**Kick-off: driverless reach truck for pallet racking**

Warehouse operators with beam racking can't staff their night shifts. They want a driverless reach truck: a forklift that sets pallets into the rack in front of it and draws them back to travel. We sell direct and plan 200 a year.

**What it must do**
- Carry 1,600 kg with the load centre 600 mm from the fork face, and raise the forks to 8,500 mm.
- Heavy pallets are stored low: 1,600 kg up to 5,000 mm, at most 900 kg at the top. The truck itself must enforce any limit.
- Handle EUR pallets (1,200 x 800 x 144 mm), carried lengthwise, that stand up to 50 mm off their place. Forks hook on to ISO 2328 class 2A.
- Travel at 1.5 m/s, on ramps up to 3 %.
- Work 7 hours at a stretch, two shifts a day, with no more than 15 minutes lost between them. No exhaust: it works indoors.

**What it must fit**
- Aisles of 3,200 mm, doorways 4,200 mm high, and a width of 1,500 mm at most.
- Racks with a beam at floor level, so nothing of the truck may stand under them.
- Upper floors: 4,500 kg at most, empty.

**Safety**
- People walk in the same aisles. ISO 3691-4 applies, and the stability tests of ISO 22915, which ask for 4 % of slope with the load raised.

**Money and means**
- Build cost below 55,000 euro. Tooling for the whole truck below 60,000 euro.
- We are a steel fabricator that builds trucks. Our largest milling machine takes 1 m, so no long weldment can be machined after welding.

## Design

## What the rack asks of the truck

The worst load is 1,600 kg (15.7 kN), reached out. The floor beam keeps the legs outside the rack, so the fork face must pass the leg tips. I put it 240 mm ahead of the load axle and 92 mm ahead of the tips. The load centre is then 840 mm ahead of the axle, and the drive end must hold the truck down. The 4,500 kg limit rules out much ballast, so battery, pump and drive all sit at the rear.

## Reach, height and width

| Choice | Alternative | Why it loses |
|---|---|---|
| The whole mast rolls 560 mm between the legs | Fixed mast, with a scissor reach on the fork carriage | The load would hang 1,485 mm from the mast's middle, not 925: 60 % more bending |
| Three mast stages | Two stages | Stage and fork carriage would each travel 4,220 mm. With 740 mm of overlap and the foot at 170, the lowered mast is 5,130 mm high; the door is 4,200 |
| Load wheels beside the reach rails | Wheels under the rails | The rails' underside would rise from 185 mm to above the 290 mm tyre |
| Battery slides out sideways | Charge in place | 15.4 kWh through a 200 A socket takes 1.5 hours; the break is 15 minutes |

The rolling mast has a price: its own weight moves forward with the load.

Legs 900 mm apart let an 800 mm pallet down between them. With the mast in, the tail swings at 1,680 mm about the axle's middle. The load's far corner, with the pallet 22 mm off the fork face, is √(902² + 400²) = 987 mm from the same point. With 200 mm of margin the aisle is about 2,870 mm. Without drawing the load back it would be 3,400.

## A mast from one rolled section

All six mast channels and both reach rails are one section, 170 x 60 x 18 mm, which saves stock and jigs. The load's moment is 15.7 kN x 0.925 m = 14.5 kN·m. Over two channels of 190,000 mm³ each, that is 38 N/mm². Stiffness matters more: with 1,000 kg at the top, M·L²/2EI over 7,600 mm gives 39 mm of sag, before roller play. The forks tilt 4° up and 2° down to level the pallet.

Each moving stage runs on four rollers. Rolled channels vary and we can't machine them, so every roller has a bronze thrust pad that is set by a screw from behind. For the same reason the mast hangs on two keyed hangers, is shimmed, set plumb by two jack screws and bolted to the carriage.

Two rams with 50 mm rods raise the middle stage, and chains raise the inner stage twice as far. A third ram of 75 mm lifts the forks first, on a valve section of its own. At full stroke, with 1,000 kg, each main rod carries about 20 kN. Taken as pinned over 3,220 mm, it buckles at 61 kN.

## What each axis needs and has

Stage and frame masses are estimates. The rams are rated at 160 bar.

| Axis | Needs | Has |
|---|---|---|
| Traction | 5,500 kg on 3 % ramp plus 2 % rolling: 2.7 kN x 0.17 m = 460 N·m | 650 N·m, 1,500 peak, from 6.5 kW through 20:1 |
| Steering, standing | 24 kN x 0.6 x 30 mm = 430 N·m | 420 N·m; 880 peak covers the 2 s that a quarter turn takes |
| Reach | 3,560 kg x 5 % = 1.7 kN | 20 kN pulling |
| Main lift | 51 kN with 1,600 kg | 63 kN |
| Free lift | 39 kN | 71 kN |
| Fork tilt | 15.7 kN x 0.745 m, plus forks: 12.3 kN·m | 15 kN·m |
| Side shift | 90 kN on greased bronze x 0.15 = 13.5 kN | 24 kN |

The front reach rollers carry most: the moving weight of 35 kN and 19 kN from the load's leverage, or 27 kN each. They are rated at 90 kN static. The steered gearbox hangs in a crossed roller bearing rated at 173 kN static.

Only the drive wheel brakes. The brake's 60 N·m becomes 7 kN at the floor, which stops a loaded truck from 1.5 m/s in 0.9 m on the level after it falls in, and in 1.1 m down a 3 % ramp. With the mast out the drive wheel has too little weight for that, so the truck then creeps at 0.3 m/s.

## People in the aisle

Four laser scanners sit low: two under the leg tips and two in the rear corners, looking along the flanks through slots. Steel noses guard the front pair. Pressure-sensitive edges run along the flanks and round the tail. The safety controller opens the brake, contactor and valve circuits itself, whatever the motor controllers do. It also weighs the load and limits the lift height.

## Materials and processes at 200 a year

| Pieces | Material | Process | What it asks of the shape |
|---|---|---|---|
| Chassis, reach carriage, ties | S355 | Laser or plasma cutting, welding | Flat plates that locate in jigs |
| Mast channels, rails | S355 | Sawn, drilled | One section throughout |
| Fork plate, drive plate | S355 | Cut, then milled | Under 1 m; machined before welding or bolted in |
| Hoods | ABS, 4 mm | Thermoformed, routed | Draft and large radii |
| Cabinet, screen bracket | DC01 | Laser, brake | Open folds |
| Wheel hubs | Ductile iron | Sand-cast, turned | Cored bore |
| Steering gears, pins | 42CrMo4 | Turned, gears hobbed; hardened | Ground fits |
| Bushes, thrust and slide pads | Phosphor bronze | Turned or milled | Grease grooves |
| Hose sheaves, battery runners | Acetal | Turned or milled | Solid sections |

The tooling limit decides the hoods. Injection moulds for three pieces of this size would cost more than the whole 60,000 euro. ABS grows more than steel, so each hood is located near its middle and its outer holes float 2.2 mm each way.

We buy motors, gearbox, pump, valve block, cylinders, chains, forks, battery, scanners and controllers.

## Hoses across the reach and up the mast

Four hoses, a loom and an Ethernet lead cross the reach in an energy chain on the belly plate. Three hoses and one loom then pass over a sheave of 140 mm radius on the middle stage. Two of those hoses and the loom go on over one of 70 mm to the fork carriage. The larger hose may bend to 90 mm and the smaller ones to 35.

## Building and servicing it

1. Weld and paint the frames. Lower the drive unit in as one piece, on four M16 screws.
2. Roll the reach carriage in from the front and close the rails with the noses.
3. Nest the stages and fork carriage, cap the channels, then hang, shim, plumb and bolt the mast.
4. Add tilt frame, forks, sensor frame and cabinet. The battery goes in from the side, then the hoods and the safety edges go on.

Thrust pads are set and greased with the mast in place. The battery leaves through a side window once a screwed gate is off.

## Check against the brief

| Target | Verdict |
|---|---|
| 1,600 kg at 600 mm; forks to 8,500 mm | Height met: 60 + 2,740 + 2 x 2,850 = 8,500. Payload to be tested, as the load wheels' margin of 510 kg must also cover bumps |
| 1,600 kg to 5,000 mm, 900 kg at the top | Limits set at 5,200 mm and 1,000 kg; to be tested |
| 4 % stability | To be tested; estimated over 4.5 % with 1,600 kg at 5,200 mm, not yet worked out for lighter loads higher up |
| EUR pallets, up to 50 mm off | Met: 800 mm wide between legs 900 apart; 60 mm of shift each way |
| Forks to ISO 2328 class 2A | Met: 407 mm over the bars |
| 1.5 m/s, 3 % ramps | Met, with mast in and forks low: 1,750 rpm / 20 / 60 x π x 0.34 m = 1.56 m/s, and 650 N·m against the ramp's 460 |
| 7 hours, no exhaust | No exhaust. 15.4 kWh / 2 kW = 7.7 h, but only at an assumed draw and with the battery run flat: the hours aren't shown until the mean draw is worked out from a shift's runs and lifts, and tested |
| 15 minutes between shifts | Not shown: the steps of a battery change, with gate, plug and puller, have to be laid out and then timed |
| Aisle 3,200 mm | Met: 2,870 |
| Doorway 4,200 mm | Met: 3,788 |
| Width 1,500 mm | Met: 1,348 over the stop buttons |
| Clear of the floor beam | Met: 92 mm |
| 4,500 kg empty | 3,900 estimated; to be weighed |
| ISO 3691-4 | To be tested |
| Build cost, tooling | Not costed; both have to be before release, against 55,000 and 60,000 euro |

Weak spots, all of them open but the third:
- Stability is thin: with 1,600 kg at 6,000 mm the truck would tip at an estimated 4.5 %. So the safety controller bars that load above 5,200 mm, which still serves a beam at 5,000 with the forks 100 mm up in the pallet and 100 mm to lift it clear. Before release the tipping slope has to be worked out for the lighter loads that go higher.
- With the load shifted 60 mm, one load wheel carries an estimated 2,590 kg. A wheel 100 mm wide is rated at 2,600, which leaves nothing for bumps, so both are 120 wide: 2,600 x 120 / 100 = 3,100 kg. Whether the 510 kg to spare are enough has to be worked out before release, from weighed masses and bumps in the floor.
- The forks must be centred before they go down between the legs; the controls see to that.
- A battery change needs a powered puller and a hand to pull the plug. The puller isn't in the model yet, and the buyers can't staff their nights, so they must be asked who is there between the shifts. If nobody is, gate, plug and puller have to work by themselves.

design.py (build123d, millimetres) builds the pieces and their assembly, and ends with product, the parts list, where each made piece names the folder of its shop programs. Its other words: bodies: what moves as one, the first standing still; joins: how the copies of a body hold; joints: a tree, each at 0 in the pose drawn; loops: pins that close a linkage; couples: gears, screws, belts and cables; rolls: how it runs on the floor; cables: drawn only; order: each copy with the way it comes from, and how far; show: about six seconds of the product at work; along: threaded on before the wire is fixed; carries: the load of its use; yearly: how many are made in a year; spec: the ratings, loads, sizes and flows of such a product; drives: what moves each axis; tools: tool points with their payload; unit: two parts of one bought reducer or screw; tolerances: datums, sizes and fits that matter, by piece. Part 1 of 8:

FILE: design.py
"""Autonomous reach truck, 1,600 kg at 600 mm, triplex mast with 8,500 mm of lift.

x runs along the forks, y to the left, z up; the origin is on the floor under the load axle.
 Copy 1 of a pair is on the right (-y)."""

import functools
import math

from build123d import *


SIDES = (-1, 1)
PITCH = {3: 0.5, 4: 0.7, 5: 0.8, 6: 1, 8: 1.25, 10: 1.5, 12: 1.75, 16: 2}
CLEARANCE = {3: 3.4, 4: 4.5, 5: 5.5, 6: 6.6, 8: 9, 10: 11, 12: 13.5, 16: 17.5}
COUNTERBORE_12 = 20
PLUG_GRIP, RIB_H = 0.06, 1  # the ribs of plastic plugs, as they lie bent in their tubes
FINE = 1.5  # pitch of the oil ports and of the axle's thread
WEAR_SINK = 16  # countersink that keeps an M5 head under the face of a plastic slide
NIPPLE_DEPTH, GREASE_WAY, GREASE_GROOVE, GREASE_DEPTH = 8, 5, 4, 1

# Strokes
REACH = 560
STAGE_LIFT = 2850  # each of the two moving stages
FREE_LIFT = 2740
LIFTED = 470
TILT_UP, TILT_DOWN = 4, 2
SHIFT = 60
STEER = 90

CHANNEL_H, CHANNEL_W, CHANNEL_T = 170, 60, 18
CHANNEL_GAP = 5
ROLLER_D, ROLLER_W, JOURNAL = 133.4, 30, 50
STUB_COLLAR_D, STUB_COLLAR, STUB_SPIGOT, STUB_SPIGOT_L = 66, 9, 25, 12
ROLLER_OFFSET = (CHANNEL_H - 2 * CHANNEL_T - ROLLER_D) / 2  # each roller lies against the flange that the load presses it on
PAD_D, PAD_T, PAD_SHANK, PAD_SHANK_L, PAD_SET = 62, 6.3, 25, 17, 1  # each pad is screwed out from behind, to leave 0.3 to 0.7 to the web
PAD_POCKET, PAD_WEAR, PAD_NIPPLE_SINK, ADJUSTER_L = 20, 4, (11, 4), 12  # a pad may wear as deep as its grease pocket
SHEAVE_WASHER_T, SHEAVE_WASHER_SINK = 6, 19
CAP_W, CAP_T, CAP_HOLES = 50, 20, [(-76, 38), (0, 9), (76, 38)]  # a cap shuts the top of each mast channel
GUIDE_L, GUIDE_T, GUIDE_PITCH = 120, CHANNEL_W + CHANNEL_GAP - CAP_W - 1, 80  # its pad guides the next stage with 1 of play

# Chassis
SIDE_Y, SIDE_T = 635, 15
INSIDE_Y = SIDE_Y - SIDE_T
SILL_Z, CLEAR_Z = 90, 75
BODY_FRONT, BODY_REAR, BODY_TOP = -878, -1355, 1455
LEG_TOP, LEG_TOP_T, LEG_T, LEG_FRONT, LEG_REAR = 365, 10, 25, 75, -1400
RAIL_Y = 450  # flange tips: 900 between the legs
LEG_Y = RAIL_Y + CHANNEL_W
RAIL_Z = 270
FENDER_X, FENDER_R, FENDER_ANGLE, ARCH_R, THROAT_R = -20, 170, 75, 153, 250
BAY_REAR, BAY_FRONT, BAY_SILL, BAY_TOP = -1215, -985, 540, 1255
BAY_X = (BAY_REAR + BAY_FRONT) / 2
RUNNER_L, RUNNER_W, RUNNER_H, RUNNER_T, RUNNER_LIP, RUNNER_HOLES = 600, 40, 30, 10, 4, [(24, y) for y in (-260, 0, 260)]
BAY_FLOOR, RUNNER_Y, RUNNER_HEEL = BAY_SILL - RUNNER_T, 305, 8  # heel and ends keep clear of the bay's fillet welds, which have legs of 6
HOLD_DOWN_W, HOLD_DOWN_T, HOLD_DOWN_Y, HOLD_DOWN_GAP = 50, 20, (-500, 300), 3
BULKHEAD_T, WALL_T = 30, 15
BULKHEAD_X = BAY_REAR - BULKHEAD_T
SHELF_Z, SHELF_T, SHELF_Y = 455, 25, 270
SHELF_TOP = SHELF_Z + SHELF_T
TOW_X, TOW_Y, TOW_T, TOW_R, TOW_HOLE, TOW_DROP = -1485, 350, 25, 40, 40, 45  # under the shelves, behind the rear hood
BASE_T, BASE_FRONT, BASE_APEX, TAIL_ANGLE, BASE_CORNER, BASE_BOW = 40, -1490, -1652, 10, 160, 880
BASE_TOP = SILL_Z + BASE_T
FOOT_X, FOOT_Y, FOOT_D, FOOT_H, FOOT_SINK = -1375, 585, 50, 70, 40  # they stand 20 off the floor
SCAN_SLOT_TOP, SCAN_SLOT_FRONT = 165, -200  # the rear scanners look along the flanks through this slot
LEDGE_T, LEDGE_REAR, LEDGE_FRONT = 10, -1288, -170
EDGE_H, EDGE_Z, EDGE_FRONT, EDGE_SEAM, EDGE_GAP, EDGE_BACK = 35, 113, -155, -1380, 10, 3
EDGE_SCREW_X, EDGE_SCREW_RUNS = (-200, -565, -930, -1295), (200, 480)  # under the rubber
GATE_Z, GATE_H, GATE_T = 520, 90, 10
GATE_HOLES = [(BAY_X + k * 95, 502) for k in SIDES]
BODY_STOP = (-1036, 1315)
STOP_PITCH = 66
END_T, END_Z, END_TOP = 12, 187, 305
END_Y, END_BOLTS = LEG_Y + LEG_T / 2, (252, 288)
BUFFER_Y = RAIL_Y + (CHANNEL_W - CHANNEL_T) / 2
SCANNER_Z, SCANNER_PITCH, SCANNER_LEAD_DROP = 226, 44, 52
# A front scanner hangs under the rail, behind the leg's nose and its guard; only its window looks out below them
SCANNER_X, SCANNER_Y, FRONT_SCANNER_Z, SEAT_T, SEAT_W, SEAT_H = 53, 492, 172, 10, 76, 25
NOSE_L, NOSE_W, GUARD_T, GUARD_W, GUARD_Z, GUARD_TOP = 60, 80, 10, 84, 108, 235
REAR_SCANNER, REAR_SCANNER_ANGLE, SCANNER_HANGER_T, SCANNER_WAY, SCANNER_WAY_D = (-1404, 558), 135, 8, (-1374, 405), 20
LUG_T, LUG_R, LUG_REACH, LUG_GAP, PIN_D, EYE_W = 15, 30, 35, 31, 25, 30
CLEVIS_W, PIN_SHIM = LUG_GAP + 2 * LUG_T, 2  # a welded and coated clevis is 59 to 65 wide; shim rings take up the rest of the pin
PIN_GRIP, PIN_SEAT = CLEVIS_W + 2 * PIN_SHIM + 0.4, PIN_D - 0.04  # it slides out by hand once its circlip is off
PIN_HEAD_D, PIN_HEAD_T, PIN_NOTCH, KEEPER_R = 34, 6, 10.5, 19.5  # a screw's head in the notch keeps the pin from turning

# Energy chain of the reach, in a trough between the legs
BELLY_T, BELLY_FRONT, TROUGH_H, TROUGH_T = 6, -560, 65, 5
LOOP_W, LOOP_H, LOOP_INSIDE, LOOP_R, LOOP_X = 116, 40, (100, 28), 130, -785
LOOP_LOW = CLEAR_Z + LOOP_H / 2
LOOP_HIGH = LOOP_LOW + 2 * LOOP_R
LOOP_END_L, LOOP_END_PITCH, LOOP_FIXED_X, LOOP_MOVING_X, LOOP_ARM_T = 40, 136, -750, -440, 10

# Load wheels
WHEEL_D, WHEEL_W, RIM_D, RIM_T = 290, 120, 235, 12
AXLE_Y, AXLE_Z = LEG_Y + LEG_T, WHEEL_D / 2  # wheel sizes run outward from the leg plate's face
AXLE_SPIGOT, AXLE_THREAD, AXLE_END = 60, 45, 101
HUB_FROM, HUB_TO, HUB_D, HUB_FLANGE_D = 5, 99, 116, 200
HUB_SEATS, HUB_FLANGE = (39, 65), (50, 68)
WHEEL_PCD, WHEEL_BOLTS, HUB_CAP_D, HUB_CAP_FLOOR = 165, 6, 110, 5

# Drive unit
DRIVE_X, DRIVE_D, DRIVE_W, SWING_R = -1420, 340, 120, 196
DRIVE_Z = DRIVE_D / 2
GEARBOX_TOP, GEARBOX_SPIGOT, LAYSHAFT_Y, DRIVE_FLANGE_Y = 413, 130, 95, 30
HELICAL_RATIO, BEVEL_RATIO = 3.75, 16 / 3
MODULE, RING_TEETH, PINION_TEETH, GEAR_W, GEAR_PAD, BACKLASH, ROOT_R = 4, 84, 18, 30, 5, 0.2, 1.6
STEER_Y = -MODULE * (RING_TEETH + PINION_TEETH) / 2
SLEW_BORE, SLEW_OD, SLEW_W, SLEW_SPLIT, SLEW_INNER_PCD, SLEW_OUTER_PCD, SLEW_BOLTS = 160, 295, 35, 227, 184, 270, 12
SLEW_Z, RING_SPIGOT, REGISTER_D = GEARBOX_TOP + GEAR_W + GEAR_PAD, SLEW_BORE - 0.04, SLEW_OD + 0.15
DRIVE_PLATE_T, DRIVE_PLATE_Y, REGISTER, RELIEF_D, RELIEF_DEPTH = 30, 330, 3, 244, 5
DRIVE_TOP = SHELF_TOP + DRIVE_PLATE_T
DRIVE_BOLTS, DRIVE_BOLT_Y = (130, -70), 300
MOTOR_D, MOTOR_H, MOTOR_FLANGE, MOTOR_PCD, MOTOR_SPIGOT, MOTOR_SHAFT, FLANGE_T = 200, 320, 246, 224, 100, 28, 14
BRAKE_D, BRAKE_H, BRAKE_PCD, ENCODER_PCD = 165, 66, 145, 76
STEER_FLANGE, STEER_PCD, STEER_SPIGOT, STEER_SHAFT, STEER_H = 130, 112, 80, 25, 300
KEY_W, KEY_OUT, KEYWAY_DEPTH = 8, 3, 3.3
TOOLING_SCREWS = [(x, 240) for x in (-60, 60)]
HOME_R, HOME_ANGLE, HOME_GAP, RING_TURN = 157, 120, 1.5, -90  # straight ahead, a screw's head on the ring gear stands under the home switch

# Hydraulics and power panel
PUMP_X, PUMP_Y, PUMP_STAND_TOP, PUMP_STAND_T, PUMP_STAND_L, PUMP_STAND_W = -1365, -470, 690, 10, 200, 250
PUMP_MOUNTS = [(i * 65, j * 100) for i in SIDES for j in SIDES]
MOUNT_D, MOUNT_H, PUMP_MOTOR_D, PUMP_MOTOR_H, PUMP_FLANGE_T = 40, 30, 180, 370, 12
# The tank holds 34 l and is filled with 30; the rams draw 18, and leave 170 over the spout. It hangs over the weld of shelf and bulkhead
TANK_Y, TANK_Z, TANK_W, TANK_H, TANK_T, TANK_BACK_T, TANK_FLOOR_T, TANK_LID_T = 470, SHELF_TOP + 15, 255, 705, 3, 4, 12, 15
TANK_DEEP, TANK_SHALLOW, TANK_KNEE = 240, 175, 60
TANK_EAR_Z = 130
TANK_EARS = [(k * 90, TANK_H + 30) for k in SIDES] + [(-TANK_W / 2 - 22, TANK_EAR_Z)]
FILTER_AT, FILTER_PCD, FILLER_AT, SUCTION_AT, DRAIN_AT, DRAIN_WAY = (-100, 50), 112, (-150, -75), (-150, 50), (-160, -85), 40
DOWN_PIPE, BAFFLE_Y, BAFFLE_L, BAFFLE_H, BAFFLE_GAP = 630, -15, 165, 300, 50  # the return oil comes out 170 under the lowest level
SPOUT_D, SPOUT_BORE, SPOUT_NECK, SPOUT_L = 32, 28, (8, 27), 35
BLOCK_Y, BLOCK_Z, BLOCK_L, BLOCK_H, BLOCK_T = -480, 1270, 200, 100, 90
BLOCK_BOLTS = [(i * 87, j * 38) for i in SIDES for j in SIDES]
VALVES, FILLER_THREAD, PORT_THREAD, PORT_DEPTH, PORT_BORE = (-63, -21, 21, 63), 22, 18, 14, 11
GALLERIES, PORT_ROWS = (-37, -68), (-53, -22)
PORT_STUD, COIL_D, COIL_L = 12, 36, 38
PANEL_Z, PANEL_W, PANEL_H, PANEL_T = 1210, 650, 420, 10
PANEL_BOLTS = [(i * 190, j * 190) for i in SIDES for j in SIDES]
# Bought boxes: (width, height, depth), and their middles on the plate that carries them
INVERTER, STEER_DRIVE, CONTACTOR, FUSE, CONVERTER, PRECHARGE = (220, 170, 120), (130, 100, 50), (100, 70, 80), (120, 36, 40), (150, 90, 50), (100, 50, 45)
PANEL_UNITS = {"Traction controller": (INVERTER, (162, -85)), "Pump controller": (INVERTER, (-162, -85)), "Steering controller": (STEER_DRIVE, (-215, 115)),
               "Converter": (CONVERTER, (-55, 115)), "Contactor": (CONTACTOR, (90, 115)), "Safety contactor": (CONTACTOR, (0, -130)), "Precharge relay": (PRECHARGE, (0, -40)),
               "Main fuse": (FUSE, (235, 115)), "Converter fuse": (FUSE, (235, 50)), "Steering fuse": (FUSE, (-105, 186))}
COOLER_H, COOLER_FINS, COOLER_FAN, COOLER_FAN_T, COOLER_FAN_PITCH = 40, 20, 40, 28, 56  # the heat sink that an AC controller stands on
BOX_FOOT, TERMINAL_H, CONNECTOR, PUMP_BOLTS = 4, 12, (110, 70, 40), [(0, -53), (0, 53)]  # pump flange to SAE A
COMPUTER, SAFETY_UNIT, SWITCH = (160, 190, 80), (160, 110, 110), (160, 100, 55)
DECK_UNITS = {"Navigation computer": (COMPUTER, (-1125, -215)), "Safety controller": (SAFETY_UNIT, (-1125, 125)), "Radio switch": (SWITCH, (-1125, 255))}
BOARD_AT, BOARD_L, BOARD_W, BOARD_R, BOARD_T, BOARD_LIFT = (-1125, -25), 160, 110, 3, 1.6, 12
BOARD_HOLES = [(i * 74, j * 49) for i in SIDES for j in SIDES] + [(0, -49), (0, 49)]
BOARD_PLUGS = {"supply": (-56, 46), "bus": (-28, 46), "left post": (24, 46), "right post": (54, 46), **{f"valve {k}": (x, -46) for k, x in enumerate((-50, -26, 18, 42), 1)}, "spot": (60, -46),
               "safety loop": (-69, -17)}
BATTERY_PLAY = 5
BATTERY_L, BATTERY_W, BATTERY_H = 2 * SIDE_Y - 2, BAY_FRONT - BAY_REAR - 2 * BATTERY_PLAY, 700
BATTERY_LEAD_HOLE, BATTERY_LEAD_D, STOP_LEAD_HOLE, STOP_LEAD_D = (385, 1320), 70, (-385, 1350), 40
WELL_W, WELL_L, WELL_H, PLUG_L = 160, 200, 130, 90  # the plug lies in the battery's left end, a hand's length inside the window

# Hoods: their ridge leans forward from the foot, turns about HOOD_CENTRE and runs on nearly level
HOOD_T, HOOD_FOOT, HOOD_SEAM, HOOD_GAP = 4, 165, 440, 3
# A hood is located near its middle. Its other holes let the ABS move 2.2 each way on the steel; 30 K ask 2.0 of the farthest
HOOD_HOLE_D, HOOD_FLOAT_D, SLEEVE_D, SLEEVE_FLANGE, SLEEVE_LIP = 8, 12, 7.6, 20, 1
HOOD_CENTRE, HOOD_R, HOOD_LEAN = (-1200, 1165), 300, 4
HOOD_ROWS = [(4, 90, 15, 14), (18, 88, 14.5, 13.5), (32, 80, 12.5, 11.5), (46, 66, 9, 8.5), (60, 51, 6, 5.5), (74, 39, 3.7, 3.5), (88, 35, 3, 3)]  # turn, corner radius, slope of side and of rear hood
HOOD_EDGE = [(-1326, 100), (-1324, 540, 2000), (-1262, 1328, 70), (-1066, 1368, 1500), (-820, 1401)]
HOOD_FIXED, HOOD_FLOATING = [(-1332, 1069), (-1332, 1113)], [(-1340, 230), (-1335, 620), (-1279, 1322), (-1090, 1379), (-915, 1404)]
HOOD_HOLES = HOOD_FIXED + HOOD_FLOATING
VENTS, VENT_AT, VENT_STEP, VENT_L, VENT_W, VENT_SLANT = 5, (-1436, 714), (3.5, 46), 72, 20, 10
HOOD_NOTCH_X, HOOD_NOTCH_W, HOOD_NOTCH_H = -1490, 30, 35  # in the foot of each side hood
REAR_HOOD_FLAT, REAR_HOOD_FRONT = 210, -1338  # the rear face is turned away
SPINE_W, SPINE_T, SPINE_Y, SPINE_RUNS = 40, 6, 125, (-900, -480, -90)
SPINE_FOOT_X, SPINE_TAB_X = -1598, -1272
FAN_RUNS, FAN_PLATE_W, FAN_PLATE_H, FAN_PLATE_T = (-108, -232), 226, 256, 3  # two fans between the spines draw the air out of the drive bay
GRILLE_ROWS, GRILLE_PITCH, GRILLE_L, GRILLE_W, GRILLE_RIB = 22, 11, 62, 6, 6  # too narrow for a finger

# Deck, sensor frame and cabinet
DECK_T, DECK_REAR, DECK_Y = 8, -1335, 438
DECK_TOP = BODY_TOP + DECK_T
DECK_BOLTS = [(x, y) for x in (BULKHEAD_X + BULKHEAD_T / 2, BAY_FRONT + WALL_T / 2) for y in (-290, 0, 290)]
DECK_SLOTS, SLOT_W, SLOT_L, SLOT_R = [(-1272, y) for y in (-255, 0, 255)], 40, 130, 18
POST_X, POST_L, POST_Y, POST_W, POST_H, POST_T = -1007, 246, 405, 60, 432, 5
POST_LAMP_X, AMBER_Z, RED_Z, ALARM_Z = -1038, 1780, 1672, 1524
VISOR_X, VISOR_L, VISOR_W, VISOR_T, VISOR_Z, VISOR_SCREW_Z = -1034, 127, 55, 3, 1843, 1880
ARM_H, ARM_W, ARM_WALL, ARM_L, ARM_SLOPE, ARM_Z = 60, 40, 4, 455, 15, 1858
ARM_Y = POST_Y - POST_W / 2 - 2
STRUT, STRUT_WALL, STRUT_L, STRUT_SLOPE, STRUT_X = 30, 3, 235, 48, -1250
BEAM_X, BEAM_W, BEAM_H, BEAM_WALL, BEAM_HOLE = -1450, 80, 40, 5, 25
BEAM_Z = ARM_Z + (POST_X - POST_L / 2 - BEAM_X) * math.tan(math.radians(ARM_SLOPE))
LIDAR_POST_D, LIDAR_POST_WALL, LIDAR_POST_L, LIDAR_PLATE_D, LIDAR_PLATE_T, LIDAR_PCD = 55, 3, 250, 100, 6, 86
LIDAR_Z = BEAM_Z + BEAM_H / 2 + LIDAR_POST_L + LIDAR_PLATE_T
TAIL_CAMERA_Y, SPOT_Y, SENSOR_PITCH = -150, -250, 70
# The lamp throws its spot 4.5 m ahead of the truck; the camera sees the floor from 0.4 m beyond the bumper
BRACKET_W, BRACKET_T, BRACKET_R, BRACKET_PITCH, BRACKET_SEAT = 90, 4, 6, 60, 50  # the fitting sits so far from the bend
SPOT_DIP, SPOT_RISE, CAMERA_DIP, CAMERA_DROP = 25, 88, 45, 30
CABINET_X, CABINET_L, CABINET_W, CABINET_H, CABINET_T, CABINET_FOOT = -1165, 270, 660, 365, 2, 28
CABINET_BOLTS = [(i * (CABINET_L / 2 + 18), y) for i in SIDES for y in (-220, 220)]
DOOR_HOLES = [(y, CABINET_H - 22) for y in (-250, 0, 250)]
CABINET_WAY, CABINET_GLAND, AERIAL_AT = (105, 125), (-1265, -60), [(-1230, k * 300) for k in SIDES]
KEY_SWITCH_D, KEY_SWITCH_FLAT, KEY_SWITCH_DEPTH = 22, 10, 45
CONTROLS, CONTROL_Z = {"Key switch": -130, "Mode switch": 90, "Reset button": 135, "Pendant socket": 180}, 70  # on the cabinet's back
SCREEN_L, SCREEN_H, SCREEN_T, SCREEN_Z = 230, 375, 3, 1665
SCREEN_X, SCREEN_Y = CABINET_X - CABINET_L / 2 - SCREEN_L / 2, -CABINET_W / 2 + 4
SCREEN_FLANGE_HOLES = [(38, z) for z in (-130, 0, 130)]
SCREEN_HOLES = [(i * 35, j * 75) for i in SIDES for j in SIDES]

# Reach carriage
CHEEK_T, CHEEK_TOP, CHEEK_REAR, CHEEK_TAIL = 25, 970, -293, -800
CHEEK_Y = RAIL_Y - CHANNEL_GAP
CHEEK_INSIDE, MAST_SHIM = CHEEK_Y - CHEEK_T, 2  # shims of 0.5 to 4 fill what the two weldments leave
MAST_Y = CHEEK_INSIDE - MAST_SHIM  # back of the outer channels
FLOOR_Z, FLOOR_T, FLOOR_REAR = 145, 20, -560
REACH_ROLLERS = [(-25, RAIL_Z - ROLLER_OFFSET), (-740, RAIL_Z + ROLLER_OFFSET)]
REACH_Y, REACH_Z, REACH_PIN_X, REACH_BASE_X = 275, FLOOR_Z - LUG_REACH, -110, BASE_FRONT + LUG_REACH
MAST_BOLT_X, MAST_BOLT_Z, WASHER_T = (-125, -85, -45), (400, 900), 3
MAST_BOLTS = [(x, z) for x in MAST_BOLT_X for z in MAST_BOLT_Z]
CHEEK_BOLTS = [(MAST_BOLT_X[1], z) for z in (852, 822)]
PAD_ACCESS_D = 11  # through the outer channel, to the adjuster of the front reach roller
JACK_Y, JACK_Z, JACK_L = 330, 195, 45  # two set screws bear on the mast's foot and set it plumb
STAY_D, STAY_WALL, STAY_START, STAY_RUNS, STAY_SLOPES, STAY_BEND = 55, 4, (-800, 400), (570, 225), (9.5, 5.5), 400
BOSS_AT, BOSS_D, BOSS_L = (20, 520), 60, 50
JUNCTION, JUNCTION_AT, LID_H = (130, 370, 68), (-335, 800), 8
POSITION_SWITCH, MAST_IN_AT, MAST_DOWN_AT = (62, 70, 42), (-715, 412), (-238, -238)  # they look at the bulkhead and at the middle stage's foot across 8

# Mast
MAST_X, MAST_FOOT, MAST_TOP = -CHANNEL_H / 2, 170, 3760
MAST_L = MAST_TOP - MAST_FOOT
MAST_EYE, MAST_EYE_D = (-105, 3715), 20
MIDDLE_Y = MAST_Y - CHANNEL_W - CHANNEL_GAP
INNER_Y = MIDDLE_Y - CHANNEL_W - CHANNEL_GAP
CARRIAGE_Y = INNER_Y - CHANNEL_W - CHANNEL_GAP
STAGE_ROLLERS = [(MAST_X - ROLLER_OFFSET, 245), (MAST_X + ROLLER_OFFSET, 835)]
TIE_D, TIE_WALL, TIE_PLAY, TIE_PLATE_T, MID_TIE, TOP_TIE = 100, 8, 0.2, 15, (-326, 2578), (-354, 3664)
HANGER_X, HANGER_KEY, HANGER_KEY_H = -105, 60, 15
TIE_T, HEAD_T, HEAD_Z, HEAD_PLATE_X, HEAD_PLATE_H = 25, 30, 3540, -267, 240
TIE_X = -CHANNEL_H - TIE_T
CLEAR_X = TIE_X - 5  # what the moving ties pass keeps behind this
RAM_X, RAM_Y, RAM_D, RAM_ROD, RAM_TOP, RAM_PORT_Z = -232, MAST_Y - 42, 70, 50, 3170, 780
MAST_FOOT_T, MAST_FOOT_REAR, COLLAR_Z, COLLAR_T, RAM_BOSS = 50, -275, 3075, 60, 6
RAM_FOOT = MAST_FOOT + MAST_FOOT_T
SHEAVE_D, SHEAVE_FLANGE, SHEAVE_CHEEK, SHEAVE_BORE, CHAIN_D, CHAIN_R = 104, 126, 3, 80, 16, 60
MAIN_SHEAVE = (245, HEAD_Z - CHAIN_R - CHAIN_D / 2 - 4)  # the head, 4 over the chains, keeps them on
CHAIN_KEEPER_D, CHAIN_KEEPER_HOLE, CHAIN_KEEPER_RISE = 16, 16.25, 79  # and so does a bar through the crosshead
ANCHOR_TAIL, ANCHOR_PIN, NUT_H, LOCK_NUT_H = 37, 28, 14.8, 8  # under the plate that takes the anchor
ANCHOR_NECK, MAIN_NECK, FREE_NECK, ANCHOR_HEAD = 22, 95, 75, 40  # thread over the plate: one end of each chain has 80 or 60 to take up, 2.4 or 3.4 % of its length
SLACK_PITCH, SLACK_REACH, SLACK_H, SLACK_ROLLER_Z = 30, 44, 110, 150
CHAIN_X = HEAD_PLATE_X + STUB_COLLAR + ROLLER_W / 2
HOSE_SHEAVE_R, HOSE_SHEAVE_W, HOSE_D, HOSE_PIN, HOSE_PITCH = 70, 50, 12, 20, 15
LIFT_SHEAVE_Y, LIFT_SHEAVE_R, LIFT_SHEAVE_W, LIFT_SHEAVE_SINK = 12, 140, 66.5, 5  # sunk into its plate, it lets the inner stage pass by 9
LIFT_SHEAVE_X, LIFT_SHEAVE_ROOM = HEAD_PLATE_X - LIFT_SHEAVE_SINK, LIFT_SHEAVE_R + 14
LIFT_HOSE_D, SUCTION_HOSE_D, LOOM_D, ETHERNET_D, REACH_LEAD_D = 19, 42, 9, 7, 6  # DN 12 and DN 32: 6 and 1 m/s at 46 l/min
# Lines side by side, as (place, diameter): on the sheaves, in the clamps and in the energy chain
HOSE_GROOVES = [(HOSE_SHEAVE_W / 2 + k * HOSE_PITCH, HOSE_D) for k in (-1, 0, 1)]
LIFT_GROOVES = [(12, LIFT_HOSE_D), (30.5, HOSE_D), (45.5, HOSE_D), (59, LOOM_D)]
HOSE_BORES = [(-HOSE_PITCH, LOOM_D), (0, HOSE_D), (HOSE_PITCH, HOSE_D)]
LOOM_BORES = [(-HOSE_PITCH, REACH_LEAD_D), (0, HOSE_D), (HOSE_PITCH, ETHERNET_D)]
LIFT_BORES = [(28, LIFT_HOSE_D), (6, LIFT_HOSE_D), (-13, HOSE_D), (-28, HOSE_D)]
LOOP_BORES = [(15, LIFT_HOSE_D), (-7, LIFT_HOSE_D), (-25, HOSE_D), (-40, HOSE_D), (32.5, HOSE_D), (44, ETHERNET_D)]
CLAMP_AXIS, CLAMP_HOLES, LIFT_CLAMP_HOLES = 13, [(0, -36), (0, 36)], [(0, -50), (0, 50)]
LIFT_CLAMP_Y, LOOM_CLAMP_Y, FOOT_CLAMP_Y = -225, 212, 145
WALL_WINDOW = (LOOP_HIGH - LOOP_H / 2 - LOOP_ARM_T, 460)
INNER_FOOT_Z, INNER_TIE_H, INNER_TIES = 270, 160, (300, 1540, 3600)
CHAIN_LUG_Z, CHAIN_LUG_W, CHAIN_LUG_H, CHAIN_LUG_L, CHAIN_LUG_FOOT = 380, 70, 60, 70, 22
CHAIN_LUG_Y, CHAIN_LUG_BOLTS, CHAIN_LUG_DROP = MAIN_SHEAVE[0] - CHAIN_R, (-18, 18), -12
FREE_X, FREE_D, FREE_ROD, FREE_TOP, FREE_FLANGE_Z, FREE_PAD_Y, FREE_PAD_Z = -122, 90, 75, 1810, 1770, 62, 1620
FREE_PAD_T, FREE_PORT_R, FREE_PORT_ANGLE, FREE_PORT_Z = 30, 60, 130, 475
FREE_FOOT = INNER_FOOT_Z + HEAD_T
CROSSHEAD_Z, CROSSHEAD_W, CROSSHEAD_L, CROSSHEAD_DROP, HOSE_RISE = 1930 + LIFTED / 2, 80, 90, 55, 265
POST_D, POST_LENGTH = 45, 55
FREE_HOSE_X, FREE_HOSE_Y = -CHANNEL_H + CLAMP_AXIS + HOSE_SHEAVE_R, CROSSHEAD_W / 2 + POST_LENGTH + HOSE_SHEAVE_W / 2
FREE_CHAIN_Y = CROSSHEAD_W / 2 + STUB_COLLAR + ROLLER_W / 2
BEACON_AT, PROJECTOR_AT, MAST_STOP = (-122, 3225), (-116, 2145), (-105, 1486)
MAST_STOP_HOLES = [(i * 20, j * 58) for i in SIDES for j in SIDES]
OVERHEAD_Y = -200
DRAW_WIRE, MAIN_WIRE_AT, FREE_WIRE_AT, REACH_WIRE_AT = (130, 66, 80), (-240, 255), (-105, 1150), (-1090, 330)
WIRE_POST_AT = (-160, 3690)  # holds the end of the free lift's wire

# Fork carriage, tilt frame and forks. ISO 2328 class 2A: 407 over the bars, lips 16 x 13, 76 above the heel
FORK_TOP, FORK_T, FORK_W, FORK_L, FORK_FACE, FORK_Y, FORK_TIP, FORK_TAPER = 60 + LIFTED, 45, 100, 1150, 240, 190, 15, 600
HEEL_Z, HEEL_R, FORK_BACK = FORK_TOP - FORK_T, 20, FORK_FACE - FORK_T
BARS_Z, BARS_H, BARS_W, BARS_T, LIP_W, LIP_H = HEEL_Z + 76, 407, 760, 40, 16, 13
BARS_TOP, BARS_X = BARS_Z + BARS_H, FORK_BACK - BARS_T
TOOLING_HOLES = [(s * 330, z) for s in SIDES for z in (130, BARS_H - 70)]
FORK_STOPS, TRACK_TOP, TRACK_DEPTH = [(s * 368, BARS_H - 45) for s in SIDES], 90, 1
LATCH_AT, FORK_SOCKET = (-LIP_W / 2, 0), (20, 32)
NOTCHES, NOTCH_W = (-305, -FORK_Y, -108, 108, FORK_Y, 305), 16
CARRIAGE_T, CARRIAGE_ROLLERS, ANCHOR_PLATE_Z = 25, [(MAST_X - ROLLER_OFFSET, 720), (MAST_X + ROLLER_OFFSET, 1340)], 795
SHAFT_AT, SHAFT_D, SHAFT_SEAT, SHAFT_L, BUSH_D, BOSS_R = (95, 900), 60, 60.3, 770, 70, 55
ARM_PLATE_Y, HANGER_Y = CARRIAGE_Y - 1.5 * CARRIAGE_T - 1, 305
PRESS_X, PRESS_Z, PRESS_T, PRESS_H, PRESS_L, STRIP_T = 107, 615, 40, 120, 770, 9
STRIP_Y, STRIP_L, STRIP_H, STRIP_PITCH, STRIP_SINK, STRIP_GROOVE = 215, 130, 60, 80, 15.5, (6, 44, 2)
RIB_X, ANCHOR_RIB_T, ANCHOR_RIB_H = -28, 20, 100
TILT_TOP, TILT_FOOT = (-35, ANCHOR_PLATE_Z - LUG_REACH), (PRESS_X - LUG_REACH, PRESS_Z)
SHIFT_AT = (112, 760)

# Cylinders, as bore and rod
REACH_BORE, REACH_ROD, TILT_BORE, TILT_ROD, SHIFT_BORE, SHIFT_ROD = 50, 30, 80, 40, 50, 25
REACH_SPARE, TILT_STROKE, TILT_LEVER = 5, (-7, 14), 186
WORKING_BAR, RELIEF_BAR = 160, 180
REST_X, REST_W, REST_T, REST_Y, REST_FOOT, REST_BAR_Z, REST_TOP, REST_BOLTS = 119, 70, 10, 415, 945, 1200, 1650, (970, 1036)
SLATS = (-275, -165, -55, 55, 165, 275)
CAMERA_Z, TILT_SENSOR_Y = 868, -115
PALLET_X, PALLET_L, PALLET_W, PALLET_H, BOARD_22, LOAD_H = 862, 1200, 800, 144, 22, 1040  # EUR pallet, EN 13698-1

# Catalogue parts: taper roller bearing 30210, circlip DIN 471, grommet, grease nipple DIN 71412, spring pin ISO 8752, axial fan
TAPER_BORE = 50  # bore
TAPER_OD = 90  # outside diameter
TAPER_T = 21.75  # width in all, back to back
TAPER_B = 20  # width of the inner ring
TAPER_CW = 17  # width of the outer ring
TAPER_RI = 1.5  # inner ring: corner radius at the back, smallest
TAPER_RO = 1.5  # outer ring: corner radius at the back, smallest
TAPER_ROLLER = 9.4  # roller diameter, middle
TAPER_N = 20  # rollers
TAPER_ANGLE = 15.996  # outer raceway from the axis
TAPER_LEAN = 14.12  # roller axis from the shaft's axis
TAPER_APEX = -127.99  # height where the cones meet
TAPER_S = 143.474  # from there to the roller's middle
CIRCLIP_SLOT = 1.3  # groove width
CIRCLIP_T = 1.2  # ring thickness
CIRCLIP_LUG = 4.4  # height of the lugs, across the ring
CIRCLIP_B = 3  # ring's width opposite the gap
CIRCLIP_HOLE = 2  # plier holes
CIRCLIP_WIDE = 4  # width of a lug, along the ring
CIRCLIP_GROOVE = 23.9  # groove diameter
CIRCLIP_GAP = 4.2  # gap between the lugs, fitted
GROMMET_HOLE = 35  # hole in the panel
GROMMET_T = 2  # panel thickness
GROMMET_BORE = 28  # bore, for the cable
GROMMET_OD = 42  # flange diameter
GROMMET_F = 2.2  # flange thickness, each side
GROMMET_H = 6.4  # height over all
GROMMET_SKIN = 0  # skin that closes the bore at the outer face, 0 if open
NIPPLE_D = 6  # thread, major diameter
NIPPLE_DEEP = 5.5  # length of the thread
NIPPLE_AF = 7  # hexagon, across flats
NIPPLE_BODY = 3  # height of the hexagon
NIPPLE_ANGLE = 0  # the head's lean from the thread's axis
NIPPLE_Z = 3  # height at which the head's axis leaves the thread's
NIPPLE_OUT = 0  # along the head's axis to its foot
NIPPLE_HEAD = 6.5  # diameter of the head's bead, which the coupler grips
SPRING_PIN_D = 4  # nominal diameter: that of the drilled hole
SPRING_PIN_L = 30  # length
SPRING_PIN_WALL = 0.8  # wall thickness
SPRING_PIN_CHAMFER = 0.75  # length of the tapered ends
SPRING_PIN_SLOT = 0.48  # slot width, fitted
FAN_S = 120  # side of the square frame
FAN_T = 38  # depth of the frame
FAN_P = 105  # pitch of the four screw holes
FAN_HOLE = 4.3  # screw hole
FAN_FL = 5  # thickness of each of the two flanges
FAN_BORE = 115.6  # air duct's inner diameter
FAN_HUB = 54  # rotor hub's diameter
FAN_BLADES = 5  # blades
FAN_ARMS = 4  # struts that hold the motor
FAN_ARM = 4.5  # depth of the struts


# ---------------------------------------------------------------- sketching aids

UP, DOWN, FORE, AFT, LEFT, RIGHT = (0, 0, 1), (0, 0, -1), (1, 0, 0), (-1, 0, 0), (0, 1, 0), (0, -1, 0)
STANDING, HANGING = (Align.CENTER, Align.CENTER, Align.MIN), (Align.CENTER, Align.CENTER, Align.MAX)


def polar(radius, angle, about=(0, 0)):
    return about[0] + radius * math.cos(math.radians(angle)), about[1] + radius * math.sin(math.radians(angle))


def circle_of(diameter, count, first=0, about=(0, 0)):
    return [polar(diameter / 2, first + 360 * k / count, about) for k in range(count)]


def tan(angle):
    return math.tan(math.radians(angle))


def facing(point, way, x_dir=None):
    """A place at the point whose z axis points that way."""
    return Plane(origin=point, z_dir=way, x_dir=x_dir).location


def outboard(x, y, z, side):
    """A place on a side face: z points outward, y up."""
    return facing((x, side * y, z), (0, side, 0), (-side, 0, 0))


def rounded_run(corners, closed):
    """Lines through corners (u, v), with a tangent arc at each corner (u, v, radius)."""
    spots, stops = [Vector(*c[:2]) for c in corners], []
    for k, corner in enumerate(corners):
        here = spots[k]
        if len(corner) == 2:
            stops.append([here])
            continue
        back, on = (spots[k - 1] - here).normalized(), (spots[(k + 1) % len(spots)] - here).normalized()
        half, radius = math.radians(back.get_angle(on)) / 2, corner[2]
        leg = radius / math.tan(half)
        stops.append([here + back * leg, here + (back + on).normalized() * (radius / math.sin(half) - radius), here + on * leg])
    edges = []
    for stop, after in zip(stops, stops[1:] + ([stops[0]] if closed else [None])):
        if len(stop) == 3:
            edges.append(Edge.make_three_point_arc(*stop))
        if after and (after[0] - stop[-1]).length > 1e-6:
            edges.append(Edge.make_line(stop[-1], after[0]))
    return Wire(edges)


def outline(*corners):
    """The face inside corners (u, v) or (u, v, radius)."""
    area = sum(a[0] * b[1] - b[0] * a[1] for a, b in zip(corners, corners[1:] + corners[:1]))
    return Face(rounded_run(corners if area > 0 else corners[::-1], True))


def both_halves(*corners):
    """Corners of one half, and their mirror images about v = 0."""
    return (*corners, *((c[0], -c[1], *c[2:]) for c in corners[::-1] if c[1]))


def strip(corners, t, radius=None):
    """The section of a folded sheet: one face runs through the corners, the metal lies to its left. A corner's third number is its inside radius."""
    spots = [Vector(*c[:2]) for c in corners]
    ways = [(b - a).normalized() for a, b in zip(spots, spots[1:])]
    near, far = [], []
    for k, corner in enumerate(corners):
        before, after = ways[max(k - 1, 0)], ways[min(k, len(ways) - 1)]
        other = spots[k] + Vector(-before.Y - after.Y, before.X + after.X) * (t / (1 + before.dot(after)))
        inside, turn = corner[2] if len(corner) > 2 else radius, before.cross(after).Z
        bend = 0 < k < len(ways)
        near.append((*corner[:2], inside + t * (turn > 0)) if bend else corner)
        far.append((other.X, other.Y, inside + t * (turn < 0)) if bend else (other.X, other.Y))
    return outline(*near, *far[::-1])


def holes(d, points):
    with Locations(*points):
        Circle(d / 2, mode=Mode.SUBTRACT)


def window(u0, u1, v0, v1, radius):
    with Locations(((u0 + u1) / 2, (v0 + v1) / 2)):
        RectangleRounded(abs(u1 - u0), abs(v1 - v0), radius, mode=Mode.SUBTRACT)


def drilled(d, depth, places):
    with Locations(*places):
        Cylinder(d / 2, depth, align=HANGING, mode=Mode.SUBTRACT)


def tapped(size, depth, places, pitch=None):
    """Blind threads, with the core drilled three pitches deeper."""
    pitch = pitch or PITCH[size]
    drilled(size, depth, places)
    drilled(size - pitch, depth + 3 * pitch, places)


def grease_way(depth, places):
    """A nipple's thread, and its core drilled on to the bearing."""
    drilled(NIPPLE_D, NIPPLE_DEPTH, places)
    drilled(GREASE_WAY, depth, places)


def on_edge(start, end, run):
    """A place on a plate's edge in the xz plane, so far from start toward end; it faces the right of that way."""
    way = (Vector(end) - Vector(start)).normalized()
    return facing((start[0] + run * way.X, 0, start[1] + run * way.Y), (way.Y, 0, -way.X))


def countersunk(d, sink, places):
    with Locations(*places):
        CounterSinkHole(CLEARANCE[d] / 2, sink / 2, counter_sink_angle=90)


def block(x0, x1, y0, y1, z0, z1, mode=Mode.ADD):
    with Locations(((x0 + x1) / 2, (y0 + y1) / 2, (z0 + z1) / 2)):
        Box(abs(x1 - x0), abs(y1 - y0), abs(z1 - z0), mode=mode)


def barrel(d, start, end, at=(0, 0), plane=Plane.XY, mode=Mode.ADD):
    """A cylinder square to the plane, from start to end along its normal."""
    with Locations(plane.location * Pos(*at, (start + end) / 2)):
        Cylinder(d / 2, abs(end - start), mode=mode)


def section(*corners):
    """Half the section of a turned piece, as (diameter, z) or (diameter, z, chamfer), ready to revolve about z."""
    spots, cut = [Vector(c[0] / 2, c[1]) for c in corners], []
    for k, corner in enumerate(corners):
        neighbours = (spots[k - 1], spots[(k + 1) % len(spots)]) if len(corner) > 2 else ()
        cut += [spots[k] + (n - spots[k]).normalized() * corner[2] for n in neighbours] or [spots[k]]
    return Plane.XZ * outline(*((p.X, p.Y) for p in cut))


def ring(bore, outside, start, end):
    with BuildPart() as part:
        revolve(section((bore, start), (outside, start), (outside, end), (bore, end)), Axis.Z)
    return part.part


ACROSS = Plane(origin=(0, 0, 0), x_dir=(-1, 0, 0), z_dir=LEFT)  # its normal is +y; (u, v) is (-x, z)


def gear_outline(teeth):
    """Involute teeth of 20 degrees, one of them on the x axis."""
    pitch_r, pressure = MODULE * teeth / 2, math.radians(20)
    base, root, tip = pitch_r * math.cos(pressure), pitch_r - 1.25 * MODULE, pitch_r + MODULE
    involute = lambda angle: math.tan(angle) - angle
    half = lambda r: math.degrees((math.pi * MODULE / 2 - BACKLASH) / (2 * pitch_r) + involute(pressure) - involute(math.acos(min(base / r, 1))))
    heel, spread = root + ROOT_R, math.degrees(ROOT_R / root)
    radii = [max(base, heel) + (tip - max(base, heel)) * (k / 4) ** 1.5 for k in range(5)]
    edges, step = [], 360 / teeth
    for middle in (k * step for k in range(teeth)):
        for way in SIDES:
            edges.append(Edge.make_spline([Vector(polar(r, middle + way * half(r))) for r in radii]))
            if heel < base:
                edges.append(Edge.make_line(polar(heel, middle + way * half(heel)), polar(base, middle + way * half(base))))
            edges.append(Edge.make_three_point_arc(*(polar(root + up * ROOT_R, middle + way * (half(heel) + out * spread)) for up, out in ((1, 0), (0.3, 0.35), (0, 1)))))
        edges.append(Edge.make_three_point_arc(polar(tip, middle - half(tip)), polar(tip, middle), polar(tip, middle + half(tip))))
        edges.append(Edge.make_three_point_arc(polar(root, middle + half(heel) + spread), polar(root, middle + step / 2), polar(root, middle + step - half(heel) - spread)))
    return Face(Wire(edges))


def box_holes(size):
    """The four screws in the foot of a bought box, or two if it is narrow."""
    return [(i * (size[0] / 2 - 8), j * (size[1] / 2 - 10)) for i in SIDES for j in (SIDES if size[1] > 80 else (0,))]


def moved(points, by):
    return [(u + by[0], v + by[1]) for u, v in points]


# ---------------------------------------------------------------- standard fasteners

CAP_HEADS = {3: (5.5, 2.5), 4: (7, 3), 5: (8.5, 4), 6: (10, 5), 8: (13, 6), 10: (16, 8), 12: (18, 10), 16: (24, 14)}  # head, key
BUTTON_HEADS = {5: (9.5, 2.75, 3), 6: (10.5, 3.3, 4), 8: (14, 4.4, 5), 10: (17.5, 5.5, 6)}  # head, height, key
HEX_HEAD_8 = (13, 5.3)  # flats, height


def hexagon(flats, start, end, mode=Mode.ADD, plane=Plane.XY):
    extrude(plane.offset(start) * outline(*circle_of(flats / math.cos(math.pi / 6), 6)), end - start, mode=mode)


@functools.cache
def make_screw(standard, d, length):
    with BuildPart() as screw:
        shank = ((0, -length), (d, -length, min(0.6, d / 8)))
        if standard == "ISO4762":
            (head, key), top = CAP_HEADS[d], d
            revolve(section(*shank, (d, 0), (head, 0), (head, top, d / 10), (0, top)), Axis.Z)
        elif standard == "ISO7380":
            head, top, key = BUTTON_HEADS[d]
            revolve(section(*shank, (d, 0), (head, 0), (head, 0.15 * top), (0.85 * head, 0.55 * top), (0.5 * head, top), (0, top)), Axis.Z)
        elif standard == "ISO4017":
            revolve(section(*shank, (d, 0), (0, 0)), Axis.Z)
            hexagon(HEX_HEAD_8[0], 0, HEX_HEAD_8[1])
            return screw.part
        elif standard == "ISO4026":
            top, key = 0, d / 2
            revolve(section(*shank, (d, 0), (0, 0)), Axis.Z)
        else:  # ISO 10642
            top, key = 0, BUTTON_HEADS[d][2]
            revolve(section(*shank, (d, -0.62 * d), (2.24 * d, 0), (0, 0)), Axis.Z)
        hexagon(key, top - 0.4 * d, top, Mode.SUBTRACT)
    return screw.part


def make_nut(height, d=16, flats=24):
    with BuildPart() as nut:
        hexagon(flats, 0, height)
        barrel(d, 0, height, mode=Mode.SUBTRACT)
    return nut.part


def make_spring_pin_pin():
    with BuildPart() as pin:
        with Locations((0, 0, -SPRING_PIN_L / 2)):
            Cylinder(SPRING_PIN_D / 2, SPRING_PIN_L)
            chamfer(pin.edges().filter_by(GeomType.CIRCLE), SPRING_PIN_CHAMFER, 0.5 * SPRING_PIN_WALL)
            Cylinder(SPRING_PIN_D / 2 - SPRING_PIN_WALL, SPRING_PIN_L, mode=Mode.SUBTRACT)
        with Locations((0, -SPRING_PIN_D / 2, -SPRING_PIN_L / 2)):
            Box(SPRING_PIN_SLOT, SPRING_PIN_D, SPRING_PIN_L, mode=Mode.SUBTRACT)
    return pin.part


def make_nipple_nipple():
    lean = math.radians(NIPPLE_ANGLE)
    along = (math.sin(lean), 0, math.cos(lean))
    with BuildPart() as nipple:
        Cylinder(NIPPLE_D / 2, NIPPLE_DEEP, align=(Align.CENTER, Align.CENTER, Align.MAX))
        chamfer(nipple.edges().group_by(Axis.Z)[0], 0.6)
        with BuildSketch():
            RegularPolygon(NIPPLE_AF / 2, 6, major_radius=False, rotation=30)  # a flat faces +x
        extrude(amount=NIPPLE_BODY)
        with BuildSketch(Plane(origin=(0, 0, NIPPLE_Z), x_dir=(along[2], 0, -along[0]), z_dir=(0, -1, 0))):  # half the head
            f = NIPPLE_OUT
            Polygon((0, 0), (3, 0), (3, f), (2.45, f + 1.4), (2.45, f + 2.8), (NIPPLE_HEAD / 2, f + 3.8), (NIPPLE_HEAD / 2, f + 4.9), (1.6, f + 7.5), (0, f + 7.5), align=None)
        revolve(axis=Axis((0, 0, NIPPLE_Z), along))
        with Locations(Plane(origin=(0, 0, NIPPLE_Z), x_dir=(along[2], 0, -along[0]), z_dir=along).offset(NIPPLE_OUT + 7.5)):
            Cylinder(1, 1, mode=Mode.SUBTRACT)
            with Locations((0, 0, -0.9)):
                Sphere(0.9)  # the ball that closes it
        with Locations((0, 0, -NIPPLE_DEEP)):
            Cylinder(1.25, NIPPLE_DEEP + NIPPLE_Z, align=(Align.CENTER, Align.CENTER, Align.MIN), mode=Mode.SUBTRACT)
    return nipple.part


def make_circlip_ring():
    inner = CIRCLIP_GROOVE / 2  # it sits on the groove's floor
    across = CIRCLIP_GAP / 2 + CIRCLIP_WIDE / 2  # from the middle to a plier hole
    with BuildPart() as ring:
        with BuildSketch() as flat:
            with Locations((0, 0.2 * CIRCLIP_B)):
                Circle(inner + 0.8 * CIRCLIP_B)  # off centre: the ring thins towards its lugs
            with Locations((-across, -0.6 * inner), (across, -0.6 * inner)):
                Rectangle(CIRCLIP_WIDE, inner + CIRCLIP_LUG, align=(Align.CENTER, Align.MAX))
            Circle(inner + CIRCLIP_LUG, mode=Mode.INTERSECT)
            Circle(inner, mode=Mode.SUBTRACT)
            Rectangle(CIRCLIP_GAP, inner + 2 * CIRCLIP_LUG, align=(Align.CENTER, Align.MAX), mode=Mode.SUBTRACT)
            fillet(flat.vertices(), 0.15 * CIRCLIP_B)
            down = math.sqrt((inner + CIRCLIP_LUG - CIRCLIP_HOLE) ** 2 - across**2)
            with Locations((-across, -down), (across, -down)):
                Circle(CIRCLIP_HOLE / 2, mode=Mode.SUBTRACT)  # for the pliers
        extrude(amount=CIRCLIP_T)
    return ring.part


def make_taper_outer_ring():
    slope = math.tan(math.radians(TAPER_ANGLE))
    with BuildPart() as ring:
        Cylinder(TAPER_OD / 2, TAPER_CW, align=(Align.CENTER, Align.CENTER, Align.MIN))
        fillet(ring.edges().filter_by(GeomType.CIRCLE).sort_by(Axis.Z)[0], TAPER_RO)
        Cone(0.04 - TAPER_APEX * slope, 0.04 + (TAPER_CW - TAPER_APEX) * slope, TAPER_CW, align=(Align.CENTER, Align.CENTER, Align.MIN), mode=Mode.SUBTRACT)
    return ring.part

def make_taper_inner_ring():
    half = math.radians(TAPER_ANGLE - TAPER_LEAN)  # the roller's own taper
    slope = math.tan(math.radians(TAPER_LEAN) - half)
    long = 0.68 * TAPER_B
    low, high = TAPER_T - 0.87 * TAPER_B, TAPER_T - 0.19 * TAPER_B  # the raceway lies between two ribs
    r_low, r_high = (low - TAPER_APEX) * slope + 0.05, (high - TAPER_APEX) * slope + 0.05
    cage = (TAPER_BORE + TAPER_OD) / 4 + 0.2 * TAPER_ROLLER
    flare = 0.41 * TAPER_B * math.tan(math.radians(TAPER_LEAN))
    with BuildPart() as ring:
        with Locations((0, 0, (low + high) / 2)):
            Cone(cage - flare, cage + flare, 0.82 * TAPER_B)
            Cone(cage - flare - 0.12 * TAPER_ROLLER, cage + flare - 0.12 * TAPER_ROLLER, 0.82 * TAPER_B, mode=Mode.SUBTRACT)
        with Locations(*[Rot(0, 0, 360 * k / TAPER_N) * Pos(0, 0, TAPER_APEX) * Rot(0, TAPER_LEAN, 0) * Pos(0, 0, TAPER_S) for k in range(TAPER_N)]):
            Cone((TAPER_S - long / 2) * math.tan(half), (TAPER_S + long / 2) * math.tan(half), long)
        with BuildSketch(Plane.XZ):
            Polygon((TAPER_BORE / 2, TAPER_T - TAPER_B), (r_low + 0.12 * TAPER_ROLLER, TAPER_T - TAPER_B), (r_low + 0.12 * TAPER_ROLLER, low), (r_low, low), (r_high, high),
                    (r_high + 0.35 * TAPER_ROLLER, high), (r_high + 0.35 * TAPER_ROLLER, TAPER_T), (TAPER_BORE / 2, TAPER_T), align=None)
        revolve(axis=Axis.Z)
        fillet(ring.edges().filter_by(GeomType.CIRCLE).group_by(Axis.Z)[-1].sort_by(SortBy.RADIUS)[0], TAPER_RI)
    return ring.part


def make_grommet_grommet():
    with BuildPart() as grommet:
        with Locations((0, 0, GROMMET_F / 2), (0, 0, -GROMMET_T - GROMMET_F / 2)):
            Cylinder(GROMMET_OD / 2, GROMMET_F)
        fillet(grommet.edges(), 0.4 * GROMMET_F)
        with Locations((0, 0, -GROMMET_T / 2)):
            Cylinder(GROMMET_HOLE / 2, GROMMET_T)  # the groove that the panel sits in
        with Locations((0, 0, GROMMET_F - GROMMET_SKIN)):
            Cylinder(GROMMET_BORE / 2, GROMMET_H - GROMMET_SKIN, align=(Align.CENTER, Align.CENTER, Align.MAX), mode=Mode.SUBTRACT)
        rims = grommet.edges().filter_by(GeomType.CIRCLE).filter_by(lambda e: abs(e.radius - GROMMET_BORE / 2) < 0.01).sort_by(Axis.Z)
        fillet(rims[:1] if GROMMET_SKIN else rims, 0.2 * GROMMET_F)
    return grommet.part


FAN_HOLES = [(i * FAN_P / 2, j * FAN_P / 2) for i in SIDES for j in SIDES]


def make_fan_frame():
    """It blows toward -z."""
    with BuildPart() as frame:
        with BuildSketch(Plane.XY, Plane.XY.offset(FAN_T - FAN_FL)):
            RectangleRounded(FAN_S, FAN_S, (FAN_S - FAN_P) * 0.42)
            holes(FAN_HOLE, FAN_HOLES)
        extrude(amount=FAN_FL)
        barrel(FAN_S - 0.4, 0, FAN_T)
        barrel(FAN_BORE, 0, FAN_T, mode=Mode.SUBTRACT)
        barrel(FAN_HUB, 0, FAN_ARM)  # the motor's base
        with PolarLocations((FAN_BORE + FAN_HUB) / 4, FAN_ARMS):
            Box((FAN_BORE - FAN_HUB) / 2 + 2, FAN_ARM, FAN_ARM, align=STANDING)
    return frame.part


def make_fan_rotor():
    low, high = FAN_ARM + 0.4, FAN_T - 0.5
    tall, tip = high - low - 0.8, FAN_BORE / 2 - 1.5
    with BuildPart() as blade:
        for r, lean in ((FAN_HUB / 2 - 0.6, 48), (tip + 2, 28)):
            c, s = polar(1, lean)
            half = tall / s / 2 * 0.94
            with BuildSketch(Plane((r, 0, (low + high) / 2), (0, c, s), (1, 0, 0))):
                with BuildLine():
                    ThreePointArc((-half, 0), (0, half * 0.14 + 1.3), (half, 0))
                    ThreePointArc((half, 0), (0, half * 0.14), (-half, 0))
                make_face()
        loft()
        barrel(2 * tip, low, high, mode=Mode.INTERSECT)
    with BuildPart() as rotor:
        barrel(FAN_HUB, low, high)
        fillet(rotor.edges().group_by(Axis.Z)[-1], 2)
        with PolarLocations(0, FAN_BLADES):
            add(blade.part)
    return rotor.part


# ---------------------------------------------------------------- chassis

FENDER_CENTRE = (FENDER_X, LEG_TOP - FENDER_R)
FENDER_KNEE = (FENDER_X + FENDER_R * tan(FENDER_ANGLE / 2), LEG_TOP)
FENDER_TIP = polar(FENDER_R * tan(FENDER_ANGLE / 2) + 15, -FENDER_ANGLE, FENDER_KNEE)
RAIL_FOOT, SEAT_X = RAIL_Z - CHANNEL_H / 2, SCANNER_X - SEAT_T


def make_side_plate():
    with BuildPart() as plate:
        with BuildSketch(Plane.XZ):
            add(outline((BODY_REAR, SILL_Z), (0, SILL_Z), (0, FENDER_TIP[1]), FENDER_TIP, (*FENDER_KNEE, FENDER_R), (BODY_FRONT, LEG_TOP, THROAT_R),
                        (BODY_FRONT, 1425, 10), (-1070, 1402), (-1292, 1358, 50), (-1307, 1165), (-1346, 1135, 10), (-1346, 1047, 10), (-1319, 1020), (BODY_REAR, 560),
                        (BODY_REAR, SCAN_SLOT_TOP), (SCAN_SLOT_FRONT, SCAN_SLOT_TOP, 15), (SCAN_SLOT_FRONT, BASE_TOP, 15), (BODY_REAR, BASE_TOP)))
            holes(2 * ARCH_R, [(0, AXLE_Z)])
            window(BAY_REAR + 2, BAY_FRONT - 2, BAY_SILL - 1, BAY_TOP, 3)
            holes(42, [BODY_STOP])
            holes(5, moved(circle_of(STOP_PITCH, 2), BODY_STOP) + [(x, EDGE_Z) for x in EDGE_SCREW_X])
            holes(6, HOOD_HOLES)
            holes(10, GATE_HOLES)
        extrude(amount=SIDE_T / 2, both=True)
    return plate.part


def make_leg_plate():
    """The scanner's seat is welded into the notch under its nose."""
    toe, notch = SCANNER_X - 2, RAIL_FOOT - SEAT_H - 0.5
    nose = math.degrees(math.asin((LEG_FRONT - FENDER_X) / FENDER_R))
    with BuildPart() as plate:
        with BuildSketch(Plane.XZ):
            add(outline((LEG_REAR, CLEAR_Z), (toe, CLEAR_Z, 20), (toe, notch), (SEAT_X, notch), (SEAT_X, RAIL_FOOT), (LEG_FRONT, RAIL_FOOT), polar(FENDER_R, 90 - nose, FENDER_CENTRE),
                        (FENDER_X + FENDER_R * tan(nose / 2), LEG_TOP, FENDER_R), (BAY_REAR, LEG_TOP), (BAY_REAR, SHELF_Z), (LEG_REAR, SHELF_Z)))
            holes(AXLE_SPIGOT + 0.3, [(0, AXLE_Z)])
            holes(SCANNER_WAY_D, [SCANNER_WAY])
        extrude(amount=LEG_T / 2, both=True)
        tapped(10, 23, [facing((x, 0, z), way) for x, way in ((LEG_FRONT, FORE), (LEG_REAR, AFT)) for z in END_BOLTS])
    return plate.part
